We supply cookware to department stores, and our white kitchen range has no kettle. We want a whistling tea kettle for the hob, used several times a day in homes.

1. Volume is 30,000 a year. Factory cost should be no more than 14 euros each.
2. It boils 1.6 litres at a filling without throwing water out of the spout.
3. At the boil it whistles at 75 dB(A) or more at 1 m. With 1.5 kW going into the water, the steam must not lift the lid.
4. It works on gas, ceramic and induction hobs. The base is magnetic and flat over at least 110 mm.
5. The whistle is moved out of the way for pouring with one thumb and no more than 5 N. It stays clear by itself during the pour, and stays shut at the boil.
6. The filling opening is at least 100 mm across, for cleaning by hand. The lid stays on while the kettle is poured empty.
7. The handle carries 1.5 times the full weight without permanent set. A full kettle twists the hand by no more than 1 N·m.
8. There is at least 45 mm of finger room between the lid's grip and the handle.
9. After ten minutes' boiling in a kitchen at 25 °C, the handle is below 50 °C where it is held.
10. Empty mass is no more than 1.3 kg.
11. It fits a carton insert 300 mm long, 210 mm wide and 260 mm high.
12. The outside is glossy white, takes our fired-on decals, and keeps its colour beside a gas flame. Visible fittings are bright and don't rust.

# The design

**What the numbers ask for**

I size the kettle for 1.8 L, to leave room over the 1.6 L asked. With about 1.1 kg of kettle, the full weight is 2.9 kg, or 28 N, and the handle's proof load is 43 N. At 1.5 kW the water gives off 1500 / 2257 = 0.66 g/s of steam, which has to leave through the whistle.

**A round belly, with the port's top above the water**

The belly is 190 mm across, inside the 210 mm carton. The same shape at 170 mm would hold (170/190)³ = 0.72 as much, or 1.3 L, which is too little. The flat base is 124 mm across.

At the boil, 1.8 L stands 75 mm high. The top of the port into the spout is at 92 mm, so steam has a free path over the water. If water covered the port, 0.5 kPa of steam could raise it 50 mm in the spout. The spout's lowest lip is only about 24 mm above the water, so it would spit.

**White enamel decides the steel and the order of work**

Fired decals and a gas flame rule out paint. Stainless with a ceramic coating costs more sheet money and gains nothing under white. I choose vitreous enamel on the enamelling steel DC04EK, which draws well and is magnetic. The model still lists plain DC01, and has to be changed. The body is 0.9 mm thick. Its surface is about 92,500 mm², so 1.2 mm would add some 220 g and break the mass limit.

Everything welded to the body must go through the furnace with it, so spout, hinge bracket and handle bracket are of the same steel. All stainless pieces are fitted afterwards, and holes and fits allow for a coat of 0.18 mm.

**A handle that puts the hand over the water**

A side handle would hold the weight about 140 mm from the hand: 28 N × 0.14 m = 4 N·m, four times the limit. A swinging bail solves that, but needs two reinforced mounts and can drop against the hot belly. I use a fixed hairpin of rod that rises from one mount and reaches over the lid. The middle of the hand is then about 20 mm from the centre of gravity, and the twist is about 0.6 N·m.

The rod is 7 mm stainless 304. The worst section is the elbow, 128 mm from the kettle's axis: 43 × 128 / 2 legs / 33.7 mm³ = 82 MPa. The tight bend raises that by about half on its inside, to some 125 MPa, against a yield of about 205 MPa. A 5 mm rod would reach 224 MPa before the bend is counted.

The cost aim argues against a separate moulded grip, and little heat comes along a bare rod. About 160 mm of thin stainless lies between mount and hand, and by a fin estimate the rod there is only a few degrees over the room. That leaves out the hot air that rises past it from lid and flame. In aluminium it would be some 30 degrees over, and fail.

**Spreading the handle's moment into an enamelled wall**

The proof load puts 43 N × 95 mm = 4.1 N·m on the mount. A stud welded to a 0.9 mm wall would flex it locally, and enamel cracks when its wall flexes. So a 3 mm saddle with a footprint of 24 by 34 mm is welded to the belly, its walls standing in the plane of the moment. In 2 mm sheet a sideways knock on the grip might bend it from about 32 N, by estimate, which is too little with boiling water in the kettle. Strength in bending goes with the square of the thickness, so 3 mm holds to about 32 × (3/2)² = 72 N. The saddle is 16 mm wide over its walls, which leaves 10 mm inside for the 8 mm nut. A drawn stainless cover carries the rod and fits over the saddle, and one M5 screw clamps it. The saddle's flat top reaches 9 mm either side of the screw, so the screw needs about 4100 / 9 = 455 N to keep the joint shut, which an M5 gives easily. The cover's rim stays 0.5 mm off the steel of the belly, so that it doesn't grind the enamel.

**A whistle that passes all the steam**

Two plates with coaxial holes, about 8 mm apart, make the whistle. The hole size is a compromise. At 7.5 mm the steam runs at 25 m/s, and I estimate 0.5 kPa across the pair. Holes of 3.5 mm would whistle earlier, but the pressure rises with the fourth power of the diameter ratio, about 21 times, and the lid would go first.

**A cap that snaps both ways**

A cap on a plain return spring would have to be held open through the whole pour. A friction hinge would stay put, but wouldn't press the plate on its seat, and would wear. I put a sprung 4 mm ball in the thumb lever and let it ride over a fixed cam, with 90° of swing.

Shut, the spring's 11 N acts on a 30° flank 6.15 mm from the pin, which gives 11 × 0.58 × 6.15 = 39 N·mm, or about 26 after friction. Steam needs only 0.5 kPa × 755 mm² × 27.5 mm = 10 N·mm to lift the cap. The lever's tip is 26.5 mm from the pin, so the thumb needs about 2.5 N with friction. The open stop is steel on steel, inside the lever, and no enamelled edge is struck.

**Holding the lid against steam**

At 0.5 kPa the steam lifts the lid with 0.5 × 11.8 = 5.9 N, and the lid weighs about 1.5 N. It needs a catch. Dimples in a stiff skirt would engage by less than drawn and enamelled rims vary. An open square of 1.5 mm spring wire has the give: its four corners stand through slots in the lid's skirt and reach 0.35 mm under the bead of the body's trim. I estimate that a pull of about 10 N frees it.

**Making it at 30,000 a year**

- Body: drawn to a cup, then shoulder and neck are spun in on a split mandrel and the port is cut.
- Spout, lid, loop halves, cap shell, whistle plate, saddle and cover: press tools, with generous radii and holes pierced after forming.
- Hinge bracket: a progressive die.
- Three stainless trims: drawn from 0.4 mm sheet and rolled or clinched on over the enamel.
- Lever and cam: moulded from stainless powder and sintered. Milling their pockets and curves would cost minutes a piece.
- Handle rod and lid spring: a CNC wire bender.
- Bought: ball, M5 screw, wave washer and square nut, all stainless.

**Order of assembly**

1. Weld the hinge bracket to the spout, then spout and saddle to the body. Weld the loop halves together and to the lid.
2. Enamel and fire.
3. Roll on the trims, spring the wire into the lid and clinch the ring on the spout.
4. Crimp the whistle plate to the cap shell, weld on the lever, and load spring and ball.
5. Drop the cam into its bracket, set the cap over it, push in the hinge pin and flare it.
6. Slide the nut under the saddle, weld the rod into the cover, set it on and tighten the screw. Press on the lid.

**Check against the brief**

1. Cost: not costed. Pieces, tools and assembly must be priced at 30,000 a year before release. The bare rod handle, pressed sheet, moulded lever and cam, and standard hardware serve it.
2. Filling: volume met, 1.8 L with 17 mm of free port above the water. Spitting at a full boil: to be tested.
3. Loudness: to be tested. Lid at 1.5 kW: met by estimate, to be tested. Above about 2 kW the lid lifts and vents below the hand, and its catch may let go. That stays open: the whistle needs wider holes, or the buyer must be asked about a marked power limit.
4. Base: magnetic, and drawn flat over 124 mm. That 0.9 mm steel stays flat through firing and on a hot hob isn't shown; it must be measured on fired kettles, and the base stiffened if it bows.
5. Cap: missed, as steam can scald the thumb that opens it. The force alone is met by calculation, about 2.5 N either way. Open, some 26 N·mm holds it against less than 5 from its weight. Life at several uses a day is still to be worked out for cap spring, cam and lid wire, and proved by cycling.
6. Opening: met, about 116 mm at the neck. Lid during pouring: to be tested with a full kettle.
7. Handle strength: met in the rod by calculation. I estimate about 75 MPa in the saddle and 120 MPa in the belly wall at proof load; these and the cover are still to be tested, with the enamel, and the belly wall under the saddle with a side load on the grip too. Twist: met, about 0.6 N·m.
8. Finger room: met, 52 mm.
9. Grip temperature: not shown, as the estimate covers only heat along the rod. To be tested over gas, and the grip needs a sleeve if it reaches 50 °C.
10. Mass: met, 1.1 to 1.2 kg with the enamel.
11. Carton: met, 269 by 190 by 234 mm.
12. Finish: white enamel and polished stainless serve it. Enamel adhesion on DC04EK and rust at the clinched edges are to be tested. So is the firing round the 3 mm saddle, which heats more slowly than the 0.9 mm belly and may leave the enamel there under-fired.

Weak spot that must change before release (the model still has the present lever):

- The lever is over 100 mm from the grip, so it takes the thumb of the other hand, pushing up from under the tip, less than 34 mm above the steam jet's axis, where steam can scald it. The lever must be changed so that the thumb stays out of the steam, with its force worked out again and a user test.

Weak spots I accept:
- The lid's pull is close to the empty kettle's weight of 11 N, so the other hand may have to steady it.
- The lid lifts 10 mm and then comes out sideways under the handle.

design.py (build123d, millimetres) builds the pieces and their assembly, and ends with product, the parts list, where each made piece names the folder of its shop programs. Its other words: bodies: what moves as one, the first standing still; joins: how the copies of a body hold; joints: a tree, each at 0 in the pose drawn; holds_by: the pair that keeps a setting, or hand, or load; loose: taken away before the rest moves; flexible: thin and springy; stops: copies that meet at the end of a range; followers: pushed along until they touch; springs: their two ends; order: each copy with the way it comes from, and how far; show: about six seconds of the product at work; set: formed after fitting; carries: the load of its use; yearly: how many are made in a year; spec: the ratings, loads, sizes and flows of such a product.

FILE: design.py
"""Enamelled whistling kettle with a flip cap and a cantilevered hairpin handle."""

from math import cos, radians, sin, sqrt, tan

from build123d import *


# Body: a ball with a flat base, a waist and a collar
shell_t, lid_t, spout_t = 0.9, 0.8, 1  # the body; lid and loop; the spout, which carries the hinge
belly_r, belly_z = 95, 37.5
base_edge = 33  # leaves a flat hob face 124 across
throat_r, throat_blend = 59, 8
collar_r, collar_h, collar_blend, flare_h, rim_z = 62, 7.5, 5, 4, 129
collar_lean = 5  # degrees outward, which locks the trim on
port_d = 28  # opens the spout's whole bore: its top is 17 over the working fill of 1.8 litres at the boil

# Stainless trims, rolled on over the enamel; their bend radii are taken at mid-sheet
enamel, trim_play = 0.18, 0.3  # the coat; the room a side over it as a trim slips on
trim_t, trim_bend = 0.4, 1
trim_outside = (2.8, 65)  # a leg of the body trim: its straight, and the degrees that it is tucked in to the collar
trim_inside = (1.8, 65)
bead_r = shell_t + enamel + trim_play / 2 + trim_t  # the body trim's curl: the lid's seat on top, its catch below
bead_z = rim_z + enamel - sqrt((bead_r - trim_t) ** 2 - (bead_r - trim_t - trim_play) ** 2)  # it bears on the rim's edge
mouth_r, seat_z = collar_r + enamel + trim_play + trim_t - 2 * bead_r, bead_z + bead_r
skirt_play, skirt_h, skirt_taper, skirt_bore_r = 0.3, 9.5, 0.1, 57.5
skirt_r = mouth_r - skirt_play

# Lid catch: the four corners of an open square of spring wire stand through slots in the skirt, and press under the bead
wire_d, wire_bend, wire_tail, wire_catch = 1.5, 4, 8, 0.35
wire_spread = 10  # degrees that each middle corner stands wider when free: 1.9 N a corner, and the lid pulls off at about 10 N
slot_l, slot_w = 8, 1.7  # the corners slide along the slots as they give, and bear on the bead alone
wire_half = (mouth_r + wire_catch - wire_d / 2 - wire_bend) / sqrt(2) + wire_bend  # half a side
wire_z = bead_z - trim_inside[0] - sqrt((bead_r + wire_d / 2) ** 2 - (bead_r + wire_d / 2 - wire_catch) ** 2)
slot_z = wire_z + (slot_w - wire_d) / 2  # the wire bears on the slots' lower edges, and so draws the lid on to its seat

# Lid: edge and shoulder are arcs (radius, degrees), and the crown closes them
lid_r, lid_edge, lid_shoulder = 63, (2.5, 52), (45, 21)
lid_lip, lid_turn = 1.5, 14
lid_z = seat_z + trim_t / 2 + trim_bend

# Loop: outer and inner arch (half span, rise), and its width at crown and foot
loop_z, loop_outer, loop_inner, loop_top_w, loop_foot_w = 8, (33, 32), (19, 25), 11, 15
loop_round = 0.4  # corner radius over depth
vent_d = 3  # a notch at each foot vents the hollow loop in the furnace, and drains it

# Spout: its own z runs out along the tube from the lip, its x points to the hinge
spout_r, spout_rise, spout_reach, spout_drop = 15.5, 39, 137, 20
lip_r, lip_bore_r = 2, 12.5  # the lip is turned in, and the ring is clinched round it from inside
ring_r, ring_l, ring_edge = 16.5, 2.45, 1
ring_bend, ring_clinch_r = 0.6, 13.6
plate_z = enamel + trim_t

# Whistle cap: two plates with a hole each, and a cavity between
cap_t, cap_r, cap_h, cap_edge, cap_flange_r = 0.5, 17, 9.5, 1.25, 18.5
dome_r, dome_h = 12.5, 3
whistle_d = 7.5  # passes the steam of 1.5 kW at about 0.5 kPa, where the lid holds 0.8
nozzle_r, nozzle_foot_r, nozzle_h, nozzle_blend = 5.5, 12, 3.5, 3
cap_z = plate_z + trim_t

# Hinge, measured from the pin: x up, z toward the cap
pin_x, pin_z, pin_d, pin_hole_d, swing = 27.5, -4, 3, 3.2, 90
pin_head_d, pin_head_h, pin_edge = 5, 1, 0.4
pin_bore_d, pin_bore_l, pin_flare_d, pin_flare_h = 2, 0.5, 4.5, 0.5
bracket_t, bracket_w, bracket_front, bracket_back, web_top = 1.2, 10, 1, 6.5, 4.8
ear_r, ear_hole_d = 3.6, 3.6  # the hole leaves room for the enamel
bracket_foot = pin_x - sqrt(spout_r**2 - (bracket_w / 2 - bracket_t) ** 2)

# Thumb lever: a block with a flat back, a square tip and a scoop for the thumb
lever_w, lever_top, lever_skirt, lever_edge = 12.6, 8.6, 4.8, 0.4
lever_heel, lever_tip, tip_t, lever_foot, lever_scoop, heel_scoop = 6.5, 26.5, 2.5, (6.9, 12.5), 18, 0.7
lever_wall, cheek_t, pocket_end, lever_draft = 1.3, 0.9, 20, 0.5  # it is cored out from the heel
foot_x = sqrt(cap_r**2 - (lever_w / 2) ** 2) - pin_x

# Detent: a sprung ball in the lever rides over a hard cam in the bracket, and snaps the cap shut or open
ball_d, bore_d, bore_end, bore_tilt, boss_d, boss_draft = 4, 4.1, 15.5, 10, 6.2, 1
spring_wire, spring_d, spring_coils, spring_free = 0.6, 3.9, 6, 10  # 11 N with the cap shut, 19 N over the lobe
hub_r, lobe_r, lobe_throw, lobe_play = 3.2, 2.5, 3.2, 0.2
cam_w, cam_corner, cam_gap = 5, 0.3, enamel + 0.1
sweep_r = lobe_throw + lobe_r + lobe_play
stop_l, stop_gap = 2.5, 0.6  # the boss runs on as a rib, which meets the cam's tail when open: no enamel is struck
ball_z = lobe_throw * cos(radians(swing / 2)) + sqrt((lobe_r + ball_d / 2) ** 2 - (lobe_throw * sin(radians(swing / 2))) ** 2)
ball_lift = lobe_throw + lobe_r + ball_d / 2 - ball_z
spring_z = ball_z + sqrt((ball_d / 2) ** 2 - (spring_d / 2 - spring_wire) ** 2)
spring_l = bore_end - spring_z

# Handle mount: its own z runs out from the belly's centre, its x points down the wall
mount_rise = 28
cover_t, cover_size, cover_corner, cover_h = 1.5, (28, 38), 13.5, 12.5
cover_edge, cover_flare, cover_flange = 4.5, 2.5, 3
cover_gap = 0.5  # its rim stays off the enamel, so that the screw clamps it on the saddle alone
cover_z = belly_r + cover_h
saddle_t, saddle_bend, saddle_span, saddle_play = 3, 1, 16, 0.5  # its walls stand in the plane of the handle's moment, 10 apart for the nut
saddle_w, saddle_l = (size - 2 * (cover_t + saddle_play) for size in cover_size)  # fills the cover, and keys it
saddle_corner, saddle_z = cover_corner - cover_t - saddle_play, cover_z - cover_t
screw_d, screw_l, screw_hole_d = 5, 12, 5.5  # M5 x 0.8
saddle_hole_d = 6  # leaves room for the enamel
nut_flats, nut_h = 8, 4  # DIN 557 square nut, kept from turning by the saddle's walls
screw_head_d, screw_head_h, screw_rim_h, screw_recess = 9.5, 3.7, 1.6, (4.8, 1, 2.5)  # ISO 7045
washer_d, washer_bore_d, washer_t = 10, 5.3, 0.5  # DIN 137 wave washer, pressed flat

# Handle rod: straights, and bends as (radius, degrees)
rod_d, rod_gap, rod_hole_d = 7, 22, 7.1
rod_leg, rod_elbow, rod_riser, rod_arch, rod_grip = 34, (8, 82), 38, (116, 60), 30

SPOUT = Pos(0, 0, belly_z) * Rot(0, spout_rise - 90, 0) * Pos(-spout_drop, 0, spout_reach)
HINGE = SPOUT * Pos(pin_x, 0, pin_z)
BORE = Rot(0, bore_tilt, 0)  # in the lever: z runs out from the pin along the ball's bore
MOUNT = Pos(0, 0, belly_z) * Rot(0, 90 - mount_rise, 0)
LID = Pos(0, 0, lid_z) * Rot(0, 0, lid_turn)


def wall(line, t):
    """The section of a sheet about its middle line."""
    with BuildSketch() as section:
        trace(line.edges(), t)
    return section.sketch


def round_wall(line, t):
    with BuildPart() as ring:
        with BuildSketch(Plane.XZ):
            add(wall(line, t))
        revolve(axis=Axis.Z)
    return ring.part


def ball(r, centre=(0, 0, 0)):
    return Pos(centre) * Rot(0, 90, 0) * Solid.make_sphere(r)


def body_profile():
    base_r = sqrt((belly_r - base_edge) ** 2 - (belly_z - base_edge) ** 2)
    centre, collar_z = Vector(0, belly_z), rim_z - collar_h
    low = centre + Vector(base_r, base_edge - belly_z).normalized() * belly_r
    throat = centre + Vector(throat_r, sqrt(belly_r**2 - throat_r**2))
    flare = [(throat_r, collar_z - flare_h), (collar_r - collar_h * tan(radians(collar_lean)), collar_z)]
    with BuildSketch() as profile:
        with BuildLine():
            RadiusArc((base_r, 0), low, -base_edge)
            RadiusArc(low, throat, -belly_r)
            Polyline(throat, *flare, (collar_r, rim_z), (0, rim_z), (0, 0), (base_r, 0))
        make_face()
        fillet(profile.vertices().sort_by_distance(throat)[0], throat_blend)
        fillet([profile.vertices().sort_by_distance(p)[0] for p in flare], collar_blend)
    return profile.sketch


def make_body():
    with BuildPart() as body:
        with BuildSketch(Plane.XZ):
            add(body_profile())
        revolve(axis=Axis.Z)
        offset(amount=-shell_t, openings=body.faces().sort_by(Axis.Z)[-1])
        with BuildSketch(Plane(SPOUT)):
            Circle(port_d / 2)
        extrude(amount=-spout_reach, mode=Mode.SUBTRACT)
    return body.part


def make_body_trim():
    curl_r = bead_r - trim_t / 2
    with BuildLine() as line:
        CenterArc((0, 0), curl_r, 0, 180)
        for way, (land, tuck) in ((1, trim_outside), (-1, trim_inside)):
            leg = Line((way * curl_r, 0), (way * curl_r, -land))
            JernArc(leg @ 1, leg % 1, curl_r, -way * tuck)
    return round_wall(Pos(mouth_r + bead_r, 0) * line.line, trim_t)


def spout_line(bore_r=lip_bore_r):
    side = spout_r - spout_t / 2
    with BuildLine() as line:
        FilletPolyline((bore_r, -spout_t / 2), (side, -spout_t / 2), (side, -belly_r), radius=lip_r - spout_t / 2)
    return line


def make_spout():
    with BuildPart() as spout:
        add(round_wall(spout_line(), spout_t))
        add(ball(belly_r, (spout_drop, 0, -spout_reach)), mode=Mode.SUBTRACT)
    return spout.part


def ring_line(*neck):
    """From the ring's outer edge, over the lip and down its neck."""
    outer, crown = ring_r - trim_t / 2, plate_z - trim_t / 2
    with BuildLine() as line:
        FilletPolyline((outer, -ring_l), (outer, crown), (neck[0][0], crown), *neck, radius=[ring_edge] + [ring_bend] * len(neck))
    return line


def make_spout_ring():
    neck_r, under = lip_bore_r - enamel - trim_t / 2, -spout_t - enamel - trim_t / 2
    return round_wall(ring_line((neck_r, under), (ring_clinch_r, under)), trim_t)


def cap_line(flange_r=cap_flange_r):
    top, side = cap_h - cap_t / 2, cap_r - cap_t / 2
    with BuildLine() as line:
        TangentArc((0, top + dome_h), (dome_r, top), tangent=(1, 0))
        FilletPolyline((dome_r, top), (side, top), (side, cap_t / 2), (flange_r, cap_t / 2), radius=cap_edge)
        fillet(line.vertices().sort_by_distance((dome_r, top))[0], cap_edge)
    return line


def make_cap_shell():
    with BuildPart() as shell:
        add(round_wall(cap_line(), cap_t))
        Hole(whistle_d / 2)
    return shell.part


def plate_line(flat_r):
    face = trim_t / 2
    with BuildLine() as line:
        FilletPolyline((0, face + nozzle_h), (nozzle_r, face + nozzle_h), (nozzle_foot_r, face), (flat_r, face), radius=nozzle_blend)
    return line


def make_whistle_plate():
    lip_z = cap_t + 1.5 * trim_t
    with BuildLine() as line:
        add(plate_line(cap_flange_r).line)
        TangentArc((cap_flange_r, trim_t / 2), (cap_flange_r, lip_z), tangent=(1, 0))  # crimped round the shell's flange
        Line((cap_flange_r, lip_z), (cap_r + 2 * cap_t, lip_z))
    with BuildPart() as plate:
        add(round_wall(line, trim_t))
        Hole(whistle_d / 2)
    return plate.part


def scoop():
    return RadiusArc((lever_top - tip_t, lever_tip), (foot_x, lever_foot[1]), lever_scoop)


def lever_underside():
    """From the scoop's lower end, round foot and skirt, and up the heel."""
    with BuildLine() as line:
        steps = Polyline((foot_x, lever_foot[1]), (foot_x, lever_foot[0]), (-lever_skirt, lever_foot[0]), (-lever_skirt, -lever_heel))
        SagittaArc(steps @ 1, (lever_top, -lever_heel), heel_scoop)
    return line.line


def drafted(side, width):
    """A block of this side outline, so wide at the pin, that narrows along the bore."""
    with BuildPart() as block:
        with BuildSketch(Plane.XZ):
            add(side)
        extrude(amount=width, both=True)
        with BuildSketch(BORE * Plane.YZ.location):
            Trapezoid(width + 2 * pin_x * tan(radians(lever_draft)), 2 * pin_x, 90 - lever_draft)
        extrude(amount=pin_x, both=True, mode=Mode.INTERSECT)
    return block.part


def lever_block():
    with BuildSketch() as side:
        with BuildLine():
            add(lever_underside())
            Polyline((lever_top, -lever_heel), (lever_top, lever_tip), (lever_top - tip_t, lever_tip))
            scoop()
        make_face()
    with BuildPart() as block:
        add(drafted(side.sketch, lever_w))
        # Back, tip and scoop have rounded edges
        fillet(block.edges().filter_by(lambda e: e.center().Z > lever_foot[1] + lever_edge or e.center().Z > 0 and e.center().X > 0), lever_edge)
    return block.part


def lever_pocket():
    """The room for bracket and cam, round the boss that holds the ball."""
    with BuildSketch() as side:
        with Locations((lever_top - lever_wall, pocket_end)):
            Rectangle(pocket_end, pocket_end + 2 * lever_heel, align=Align.MAX)
        with Locations(scoop().arc_center):
            Circle(lever_scoop + lever_wall, mode=Mode.SUBTRACT)
    with BuildPart() as boss:
        with BuildSketch(BORE * Pos(-boss_d / 2, 0, -stop_l)):
            SlotOverall(3 * boss_d, boss_d, align=(Align.MIN, Align.CENTER))
        extrude(amount=lever_tip, taper=-boss_draft)
        with BuildSketch(Plane.XZ):
            SlotCenterPoint((0, -sweep_r), (0, 0), 2 * sweep_r)
        extrude(amount=lever_w, both=True, mode=Mode.SUBTRACT)
        with BuildSketch(BORE * Pos(0, 0, bore_end)):
            Circle(bore_d / 2)
        extrude(amount=-bore_end, taper=-lever_draft / 2, mode=Mode.SUBTRACT)
    with BuildPart() as pocket:
        add(drafted(side.sketch, lever_w - 2 * cheek_t))
        fillet(pocket.edges(), lever_edge)
        add(boss.part, mode=Mode.SUBTRACT)
    return pocket.part


def make_lever():
    with BuildPart() as lever:
        add(lever_block())
        add(lever_pocket(), mode=Mode.SUBTRACT)
        with Locations((-pin_x, 0, 0)):  # the foot stands on the cap's drum
            Cylinder(cap_r, 2 * lever_tip, mode=Mode.SUBTRACT)
        Cylinder(pin_hole_d / 2, 2 * lever_w, rotation=(90, 0, 0), mode=Mode.SUBTRACT)
    return lever.part


def bracket_ear():
    """From the side: an ear round the pin, and the web behind it, which ends at the lever's skirt."""
    fold = 2 * bracket_t - bracket_back
    with BuildSketch() as ear:
        with BuildLine():
            web = Polyline((-bracket_foot + 2 * bracket_t, bracket_front), (-bracket_foot, bracket_front), (-bracket_foot, -bracket_back),
                           (-web_top, -bracket_back), (-web_top, fold), (0, -ear_r))
            head = CenterArc((0, 0), ear_r, -90, 195)
            Line(head @ 1, web @ 0)
        make_face()
        Circle(ear_hole_d / 2, mode=Mode.SUBTRACT)
    return ear.sketch


def make_hinge_bracket():
    """A U that stands on the spout, its web toward the body."""
    y, z = (bracket_w - bracket_t) / 2, bracket_t / 2 - bracket_back
    with BuildLine() as line:
        FilletPolyline((y, 2 * ear_r), (y, z), (-y, z), (-y, 2 * ear_r), radius=1.5 * bracket_t)
    with BuildPart() as bracket:
        with BuildSketch(Plane.YZ):
            add(wall(line, bracket_t))
        extrude(amount=pin_x, both=True)
        with BuildSketch(Plane.XZ):
            add(bracket_ear())
        extrude(amount=bracket_w, both=True, mode=Mode.INTERSECT)
        with Locations((-pin_x, 0, 0)):
            Cylinder(spout_r, pin_x, mode=Mode.SUBTRACT)
    return bracket.part


def make_cam():
    """A lobe on a stem, whose back and saddle pass its torque to web and spout over broad faces."""
    back, tail = bracket_t + cam_gap - bracket_back, stop_gap - web_top
    with BuildSketch() as side:
        with BuildLine():
            CenterArc((0, 0), hub_r, 0, 360)
            CenterArc(Vector(0, lobe_throw).rotate(Axis.Z, -bore_tilt - swing / 2), lobe_r, 0, 360)
        make_hull()
        Polygon((hub_r / 2, 0), (0, hub_r), (-bracket_foot, 0), (-bracket_foot, back), (tail, back), (tail, -sweep_r), (tail + stop_l, -sweep_r), align=None)
        fillet(side.vertices().filter_by_position(Axis.Y, -sweep_r, back).filter_by_position(Axis.X, tail, 0), cam_corner)
    with BuildPart() as cam:
        with BuildSketch(Plane.XZ):
            add(side.sketch)
            Circle(pin_hole_d / 2, mode=Mode.SUBTRACT)
        extrude(amount=cam_w / 2, both=True)
        with Locations((-pin_x, 0, 0)):
            Cylinder(spout_r + cam_gap, pin_x, mode=Mode.SUBTRACT)
    return cam.part


def make_ball():
    with BuildPart() as detent:
        Sphere(ball_d / 2)
    return detent.part


def make_cap_spring():
    with BuildPart() as spring:
        with BuildSketch():
            Circle(spring_d / 2)
            Circle(spring_d / 2 - spring_wire, mode=Mode.SUBTRACT)
        extrude(amount=spring_l)
    return spring.part


def make_hinge_pin():
    with BuildPart() as pin:
        with BuildSketch():
            Circle(pin_head_d / 2)
        extrude(amount=-pin_head_h)
        with BuildSketch():
            Circle(pin_d / 2)
        extrude(amount=lever_w)
        with BuildSketch(Plane.XY.offset(lever_w)):  # the hollow tail, flared
            Circle(pin_flare_d / 2)
        extrude(amount=pin_flare_h)
        with Locations((0, 0, lever_w + pin_flare_h)):
            Hole(pin_bore_d / 2, pin_flare_h + pin_bore_l)
        rims = pin.edges().filter_by(GeomType.CIRCLE).group_by(Axis.Z)
        fillet(rims[0] + rims[-1], pin_edge)
    return pin.part


def lid_line(out):
    """The lid's curve from edge to crown, so far outside its outer face."""
    crown = 90 - lid_edge[1] - lid_shoulder[1]
    with BuildLine() as line:
        edge = JernArc((lid_r + out, 0), (0, 1), lid_edge[0] + out, lid_edge[1])
        shoulder = JernArc(edge @ 1, edge % 1, lid_shoulder[0] + out, lid_shoulder[1])
        JernArc(shoulder @ 1, shoulder % 1, (shoulder @ 1).X / sin(radians(crown)), crown)
    return line


def make_lid():
    return round_wall(lid_line(-lid_t / 2), lid_t)


def skirt_corners(bore_r=skirt_bore_r):
    skirt, bottom = skirt_r - trim_t / 2, seat_z - lid_z - skirt_h + trim_t / 2
    return [(bore_r, bottom), (skirt - skirt_taper, bottom), (skirt, -trim_bend)]


def slotted_skirt(line):
    with BuildPart() as ring:
        add(round_wall(line, trim_t))
        with BuildSketch(*[Pos(0, 0, slot_z - lid_z) * place * Plane.YZ.location for place in PolarLocations(0, 4).local_locations]):
            SlotOverall(slot_l, slot_w)
        extrude(amount=lid_r, mode=Mode.SUBTRACT)
    return ring.part


def make_lid_trim():
    lap = enamel + trim_t / 2
    seat_end = (lid_r + lap - trim_bend, -trim_bend)
    with BuildLine() as line:
        FilletPolyline(*skirt_corners(), seat_end, radius=trim_bend)
        fold = JernArc(seat_end, (1, 0), trim_bend, 90)
        edge = JernArc(fold @ 1, fold % 1, lid_edge[0] + lap, lid_edge[1])
        JernArc(edge @ 1, edge % 1, lid_shoulder[0] + lap, lid_lip)
    return slotted_skirt(line)


def make_lid_spring():
    """A square that lacks the middle of its -x side."""
    end = wire_half - wire_bend - wire_tail
    with BuildLine() as path:
        FilletPolyline((-wire_half, -end), (-wire_half, -wire_half), (wire_half, -wire_half), (wire_half, wire_half), (-wire_half, wire_half), (-wire_half, end), radius=wire_bend)
    with BuildPart() as spring:
        with BuildSketch(Plane.XZ.offset(end)), Locations((-wire_half, 0)):
            Circle(wire_d / 2)
        sweep(path=path.wire())
    return spring.part


def loop_form(inset=0):
    """The whole arch, lofted from foot to foot."""
    with BuildPart() as arch:
        for angle in range(0, 181, 15):
            c, s = cos(radians(angle)), sin(radians(angle))
            outer, inner = (Vector(a * c, 0, loop_z + b * s) for a, b in (loop_outer, loop_inner))
            across, width = outer - inner, loop_top_w + (loop_foot_w - loop_top_w) * c * c
            with BuildSketch(Plane((outer + inner) / 2, across, across.cross(Vector(0, 1, 0)))):
                RectangleRounded(across.length - 2 * inset, width - 2 * inset, loop_round * across.length - inset)
        loft()
    return arch.part


def lid_crown():
    arc = lid_line(0).edges().sort_by(SortBy.RADIUS)[-1]
    return arc.radius, arc.arc_center.Y


def vent_z():
    radius, centre = lid_crown()
    return centre + sqrt(radius**2 - loop_outer[0] ** 2) + lid_t / 2


def make_loop_half():
    # Two like troughs are welded rim to rim and dressed
    radius, centre = lid_crown()
    with BuildPart() as half:
        add(loop_form())
        add(loop_form(lid_t), mode=Mode.SUBTRACT)
        split(bisect_by=Plane.XZ)
        add(ball(radius, (0, 0, centre)), mode=Mode.SUBTRACT)
        with Locations((-loop_outer[0], 0, vent_z()), (loop_outer[0], 0, vent_z())):
            Cylinder(vent_d / 2, 2 * vent_d, rotation=(0, 90, 0), mode=Mode.SUBTRACT)
    return half.part


def hat(size, corner, top, edge, brim_r, flare, inset):
    """A rounded boss that flares out on to a ball: the outside of a pressing, or so far in."""
    with BuildPart() as form:
        with BuildSketch():
            RectangleRounded(size[0] - 2 * inset, size[1] - 2 * inset, corner - inset)
        extrude(amount=top - inset)
        fillet(form.edges().group_by(Axis.Z)[-1], edge - inset)
        add(ball(brim_r - inset))
        fillet(form.edges(Select.NEW), flare + inset)
    return form.part


def cover_form(inset=0):
    return hat(cover_size, cover_corner, cover_z, cover_edge, belly_r + cover_gap + cover_t, cover_flare, inset)


def saddle_form(inset=0):
    return hat((3 * saddle_w, saddle_span), saddle_span / 2 - saddle_bend, saddle_z, saddle_bend + saddle_t, belly_r + saddle_t, saddle_bend, inset)


def make_mount_cover():
    with BuildPart() as cover:
        add(cover_form())
        add(cover_form(cover_t), mode=Mode.SUBTRACT)
        with BuildSketch():
            RectangleRounded(*(size + 2 * cover_flange for size in cover_size), cover_corner + cover_flange)
        extrude(amount=cover_z, mode=Mode.INTERSECT)
        with Locations((0, 0, cover_z)):
            Hole(screw_hole_d / 2)
            with GridLocations(0, rod_gap, 1, 2):
                Hole(rod_hole_d / 2)
    return cover.part

def make_handle_bracket():
    """A saddle whose top bears under the cover and whose feet lie on the belly; the nut slides in at its open end."""
    inside_r = cover_edge - cover_t
    side = [(saddle_w / 2, 0), (saddle_w / 2, saddle_z - inside_r), (saddle_w / 2 - inside_r, saddle_z)]
    with BuildPart() as saddle:
        add(saddle_form())
        add(saddle_form(saddle_t), mode=Mode.SUBTRACT)
        with BuildSketch():
            RectangleRounded(saddle_w, saddle_l, saddle_corner)
        extrude(amount=cover_z, mode=Mode.INTERSECT)
        with BuildSketch(Plane.XZ):  # narrow under the cover's rounded edge
            Polygon(*side, *[(-x, z) for x, z in reversed(side)], align=None)
        extrude(amount=saddle_l, both=True, mode=Mode.INTERSECT)
        with Locations((0, 0, saddle_z)):
            Hole(saddle_hole_d / 2)
    return saddle.part


def make_nut():
    with BuildPart() as nut:
        with BuildSketch():
            Rectangle(nut_flats, nut_flats)
            Circle(screw_d / 2, mode=Mode.SUBTRACT)
        extrude(amount=nut_h)
    return nut.part

def make_screw():
    rim, (slot_l, slot_w, slot_h) = (screw_head_d / 2, screw_rim_h), screw_recess
    with BuildPart() as screw:
        with BuildSketch(Plane.XZ):
            with BuildLine():
                Polyline(rim, (screw_head_d / 2, 0), (screw_d / 2, 0), (screw_d / 2, -screw_l), (0, -screw_l), (0, screw_head_h))
                TangentArc((0, screw_head_h), rim, tangent=(1, 0))
            make_face()
        revolve(axis=Axis.Z)
        with Locations((0, 0, screw_head_h)), PolarLocations(0, 2, angular_range=180):
            Box(slot_l, slot_w, 2 * slot_h, mode=Mode.SUBTRACT)
    return screw.part


def make_washer():
    with BuildPart() as washer:
        with BuildSketch():
            Circle(washer_d / 2)
            Circle(washer_bore_d / 2, mode=Mode.SUBTRACT)
        extrude(amount=washer_t)
    return washer.part


def make_handle_rod():
    with BuildLine() as side:
        leg = Line((0, 0), (0, rod_leg))
        elbow = JernArc(leg @ 1, leg % 1, *rod_elbow)
        riser = Line(elbow @ 1, elbow @ 1 + (elbow % 1) * rod_riser)
        arch = JernArc(riser @ 1, riser % 1, *rod_arch)
        Line(arch @ 1, arch @ 1 + (arch % 1) * rod_grip)
    near, far = (Plane.XZ.offset(y) * side.wire() for y in (rod_gap / 2, -rod_gap / 2))
    with BuildLine() as path:
        add([near, far])
        TangentArc(near @ 1, far @ 1, tangent=near % 1)
    with BuildPart() as rod:
        with BuildSketch(Pos(near @ 0)):
            Circle(rod_d / 2)
        sweep(path=path.wire())
    return rod.part


if __name__ == "__main__":
    loop_half = make_loop_half()
    assembly = Compound(children=[
        Location() * make_body(),  # Body-1
        Pos(0, 0, bead_z) * make_body_trim(),  # Body trim-1
        SPOUT * make_spout(),  # Spout-1
        SPOUT * make_spout_ring(),  # Spout ring-1
        HINGE * make_hinge_bracket(),  # Hinge bracket-1
        HINGE * make_lever(),  # Lever-1
        HINGE * make_cam(),  # Cam-1
        HINGE * BORE * Pos(0, 0, ball_z) * make_ball(),  # Ball-1
        HINGE * BORE * Pos(0, 0, spring_z) * make_cap_spring(),  # Cap spring-1
        HINGE * Rot(90, 0, 0) * Pos(0, 0, -lever_w / 2) * make_hinge_pin(),  # Hinge pin-1
        SPOUT * Pos(0, 0, cap_z) * make_cap_shell(),  # Cap shell-1
        SPOUT * Pos(0, 0, plate_z) * make_whistle_plate(),  # Whistle plate-1
        LID * make_lid(),  # Lid-1
        LID * make_lid_trim(),  # Lid trim-1
        LID * Pos(0, 0, wire_z - lid_z) * Rot(0, 0, 45) * make_lid_spring(),  # Lid spring-1
        *[LID * Rot(0, 0, a) * loop_half for a in (0, 180)],  # Loop half
        MOUNT * make_handle_bracket(),  # Handle bracket-1
        MOUNT * Pos(0, 0, saddle_z - saddle_t - nut_h) * make_nut(),  # Nut-1
        MOUNT * Pos(0, 0, cover_z) * make_washer(),  # Washer-1
        MOUNT * Pos(0, 0, cover_z + washer_t) * make_screw(),  # Screw-1
        MOUNT * make_mount_cover(),  # Mount cover-1
        MOUNT * Pos(0, 0, saddle_z) * make_handle_rod(),  # Handle rod-1
    ])

ENAMELLED = {"material": "steel DC01", "finish": "white paint"}
BRIGHT = {"material": "stainless steel 304", "finish": "chrome"}  # polished and unplated
PLAIN = {"material": "stainless steel 304", "finish": "stainless steel"}
spout_out, spout_up, mount_out, mount_down = Plane(SPOUT).z_dir, Plane(SPOUT).x_dir, Plane(MOUNT).z_dir, Plane(MOUNT).x_dir
bore_out = Plane(HINGE * BORE).z_dir
loop_side, up = Plane(LID).y_dir, [0, 0, 1]


def on_spout(z):
    return (SPOUT * Pos(0, 0, z)).position


def in_bore(z):
    return (HINGE * BORE * Pos(0, 0, z)).position


product = {
    "name": "Enamelled whistling kettle",
    "yearly": 30000,
    "pieces": {
        "Body": {"folder": "body", **ENAMELLED},
        "Spout": {"folder": "spout", **ENAMELLED},
        "Hinge bracket": {"folder": "hinge_bracket", **ENAMELLED},
        "Handle bracket": {"folder": "handle_bracket", **ENAMELLED},
        "Lid": {"folder": "lid", **ENAMELLED},
        "Loop half": {"folder": "loop_half", **ENAMELLED},
        "Body trim": {"folder": "body_trim", **BRIGHT, "set": True},
        "Lid trim": {"folder": "lid_trim", **BRIGHT, "set": True},
        "Spout ring": {"folder": "spout_ring", **BRIGHT, "set": True},
        "Cap shell": {"folder": "cap_shell", **BRIGHT},
        "Whistle plate": {"folder": "whistle_plate", **BRIGHT, "set": True},
        "Lever": {"folder": "lever", **BRIGHT},
        "Hinge pin": {"folder": "hinge_pin", **BRIGHT, "set": True},
        "Cap spring": {"folder": "cap_spring", **PLAIN, "material": "stainless spring steel 301"},
        "Cam": {"folder": "cam", **PLAIN, "material": "stainless steel 420"},  # a dab of food-grade heat-proof grease on its lobe
        "Lid spring": {"folder": "lid_spring", **PLAIN, "material": "stainless spring steel 301", "flexible": True},
        "Mount cover": {"folder": "mount_cover", **BRIGHT},
        "Handle rod": {"folder": "handle_rod", **BRIGHT},
        "Ball": {"bought": f"BALL {ball_d}", **PLAIN, "material": "stainless steel 420"},
        "Screw": {"bought": f"ISO7045 M{screw_d}x{screw_l}", **PLAIN},  # fitted with heat-proof thread lock
        "Washer": {"bought": f"DIN137 M{screw_d}", **PLAIN},
        "Nut": {"bought": f"DIN557 M{screw_d} square nut", **PLAIN, "threads": [{"male": False, "d": screw_d, "pitch": 0.8, "from": [0, 0, 0], "to": [0, 0, nut_h]}]},
    },
    "bodies": {
        "kettle": ["Body-1"],
        "cap": ["Lever-1", "Cap shell-1", "Whistle plate-1", "Hinge pin-1"],
        "ball": ["Ball-1"],
        "lid": ["Lid-1", "Lid trim-1", "Lid spring-1", "Loop half-1", "Loop half-2"],
    },
    "joins": [
        ["Spout-1", "Body-1", "weld"],  # TIG all round, dressed
        ["Hinge bracket-1", "Spout-1", "weld"],  # TIG, round its outside, and dressed
        ["Handle bracket-1", "Body-1", "weld"],  # TIG, round both feet
        ["Loop half-1", "Loop half-2", "weld"],  # TIG, dressed smooth
        ["Loop half-1", "Lid-1", "weld"],
        ["Loop half-2", "Lid-1", "weld"],
        ["Body trim-1", "Body-1", "crimp"],
        ["Lid trim-1", "Lid-1", "crimp"],
        ["Lid spring-1", "Lid trim-1", "snap"],  # squeezed, and let go into the slots
        ["Spout ring-1", "Spout-1", "crimp"],
        ["Whistle plate-1", "Cap shell-1", "crimp"],
        ["Lever-1", "Cap shell-1", "weld"],  # laser, round its foot, in a jig that stands for pin and seat
        ["Hinge pin-1", "Lever-1", "stake"],
        ["Handle rod-1", "Mount cover-1", "weld"],  # TIG, from inside
    ],
    "joints": [
        {"name": "flip", "type": "hinge", "on": "kettle", "moves": "cap", "at": HINGE.position, "axis": [0, 1, 0], "range": [0, swing], "holds_by": ["Ball-1", "Cam-1"]},
        {"name": "ride", "type": "slide", "on": "cap", "moves": "ball", "at": in_bore(ball_z), "axis": bore_out, "range": [0, ball_lift]},
        # The lid lifts clear after 10 mm and is taken out sideways under the handle; drawn as a straight lift
        {"name": "lift", "type": "turn-slide", "on": "kettle", "moves": "lid", "at": LID.position, "axis": up, "range": [0, 50], "loose": True, "holds_by": ["Lid spring-1", "Body trim-1"]},
    ],
    "stops": [
        {"joint": "flip", "at": 0, "between": ["Whistle plate-1", "Spout ring-1"]},
        {"joint": "flip", "at": swing, "between": ["Lever-1", "Cam-1"]},
        {"joint": "lift.slide", "at": 0, "between": ["Lid trim-1", "Body trim-1"]},
    ],
    "followers": [{"joint": "ride", "between": ["Ball-1", "Cam-1"], "toward": -1}],
    "springs": [{"copy": "Cap spring-1", "from": ["ball", in_bore(spring_z)], "to": ["cap", in_bore(bore_end)]}],
    "order": [
        {"put": ["Body-1"]},
        {"group": "spout", "steps": [{"put": ["Spout-1"]}, {"put": ["Hinge bracket-1"], "from": spout_up, "travel": 20}]},
        {"put": ["@spout"], "from": spout_out, "travel": 30},
        {"put": ["Handle bracket-1"], "from": mount_out, "travel": 20},
        # The body is enamelled and fired here, and the lid once its loop is on
        {"put": ["Body trim-1"], "from": up, "travel": 15},
        {"put": ["Spout ring-1"], "from": spout_out, "travel": 15},
        {"put": ["Cam-1"], "from": spout_up, "travel": 20},
        {"group": "cap", "steps": [{"put": ["Cap shell-1"]}, {"put": ["Whistle plate-1"], "from": -spout_out, "travel": 25}, {"put": ["Lever-1"], "from": spout_up, "travel": 20},
                                   {"put": ["Cap spring-1"], "from": -bore_out, "travel": 25}, {"put": ["Ball-1"], "from": -bore_out, "travel": 20}]},
        {"put": ["@cap"], "from": spout_out, "travel": 30},
        {"put": ["Hinge pin-1"], "from": [0, 1, 0], "travel": 30},
        {"put": ["Nut-1"], "from": -mount_down, "travel": 25},
        {"group": "handle", "steps": [{"put": ["Mount cover-1"]}, {"put": ["Handle rod-1"], "from": mount_out, "travel": 15}]},
        {"put": ["@handle"], "from": mount_out, "travel": 30},
        {"put": ["Washer-1"], "from": mount_out, "travel": 20},
        {"put": ["Screw-1"], "from": mount_out, "travel": 20},
        {"group": "loop", "steps": [{"put": ["Loop half-1"]}, {"put": ["Loop half-2"], "from": loop_side, "travel": 15}]},
        {"group": "lid", "steps": [{"put": ["Lid-1"]}, {"put": ["@loop"], "from": up, "travel": 15}, {"put": ["Lid trim-1"], "from": [0, 0, -1], "travel": 15},
                                   {"put": ["Lid spring-1"], "from": [0, 0, -1], "travel": 15}]},
        {"put": ["@lid"], "from": up, "travel": 20},
    ],
    "show": [
        {"move": {"lift.slide": 35}, "seconds": 1.3},
        {"move": {"lift.slide": 0}, "seconds": 1.3},
        {"move": {"flip": swing}, "seconds": 1.7},
        {"move": {"flip": 0}, "seconds": 1.7},
    ],
    "carries": [{"on": ["Body-1"], "newtons": 20}],  # 2 litres, which is over the working fill
    "spec": {
        "size": [269, 2 * belly_r, 234],
        "grams": 1100,
        "loads": [{"on": "Handle rod-1", "newtons": 30, "way": way, "at": [35, 0, 221]} for way in (up, [1, 0, 0])],  # full: lifted, and tipped
        "flows": [  # from inside the body through the port: steam into the whistle's cavity, water to the spout's open end
            {"of": "steam", "bar": 0.005, "in": [0, 0, 100], "out": on_spout(7), "open": {"flip": 0}, "bore": 7},
            {"of": "water", "bar": 0.01, "in": [0, 0, 60], "out": on_spout(-12), "open": {"flip": swing}, "bore": 20},
        ],
    },
}
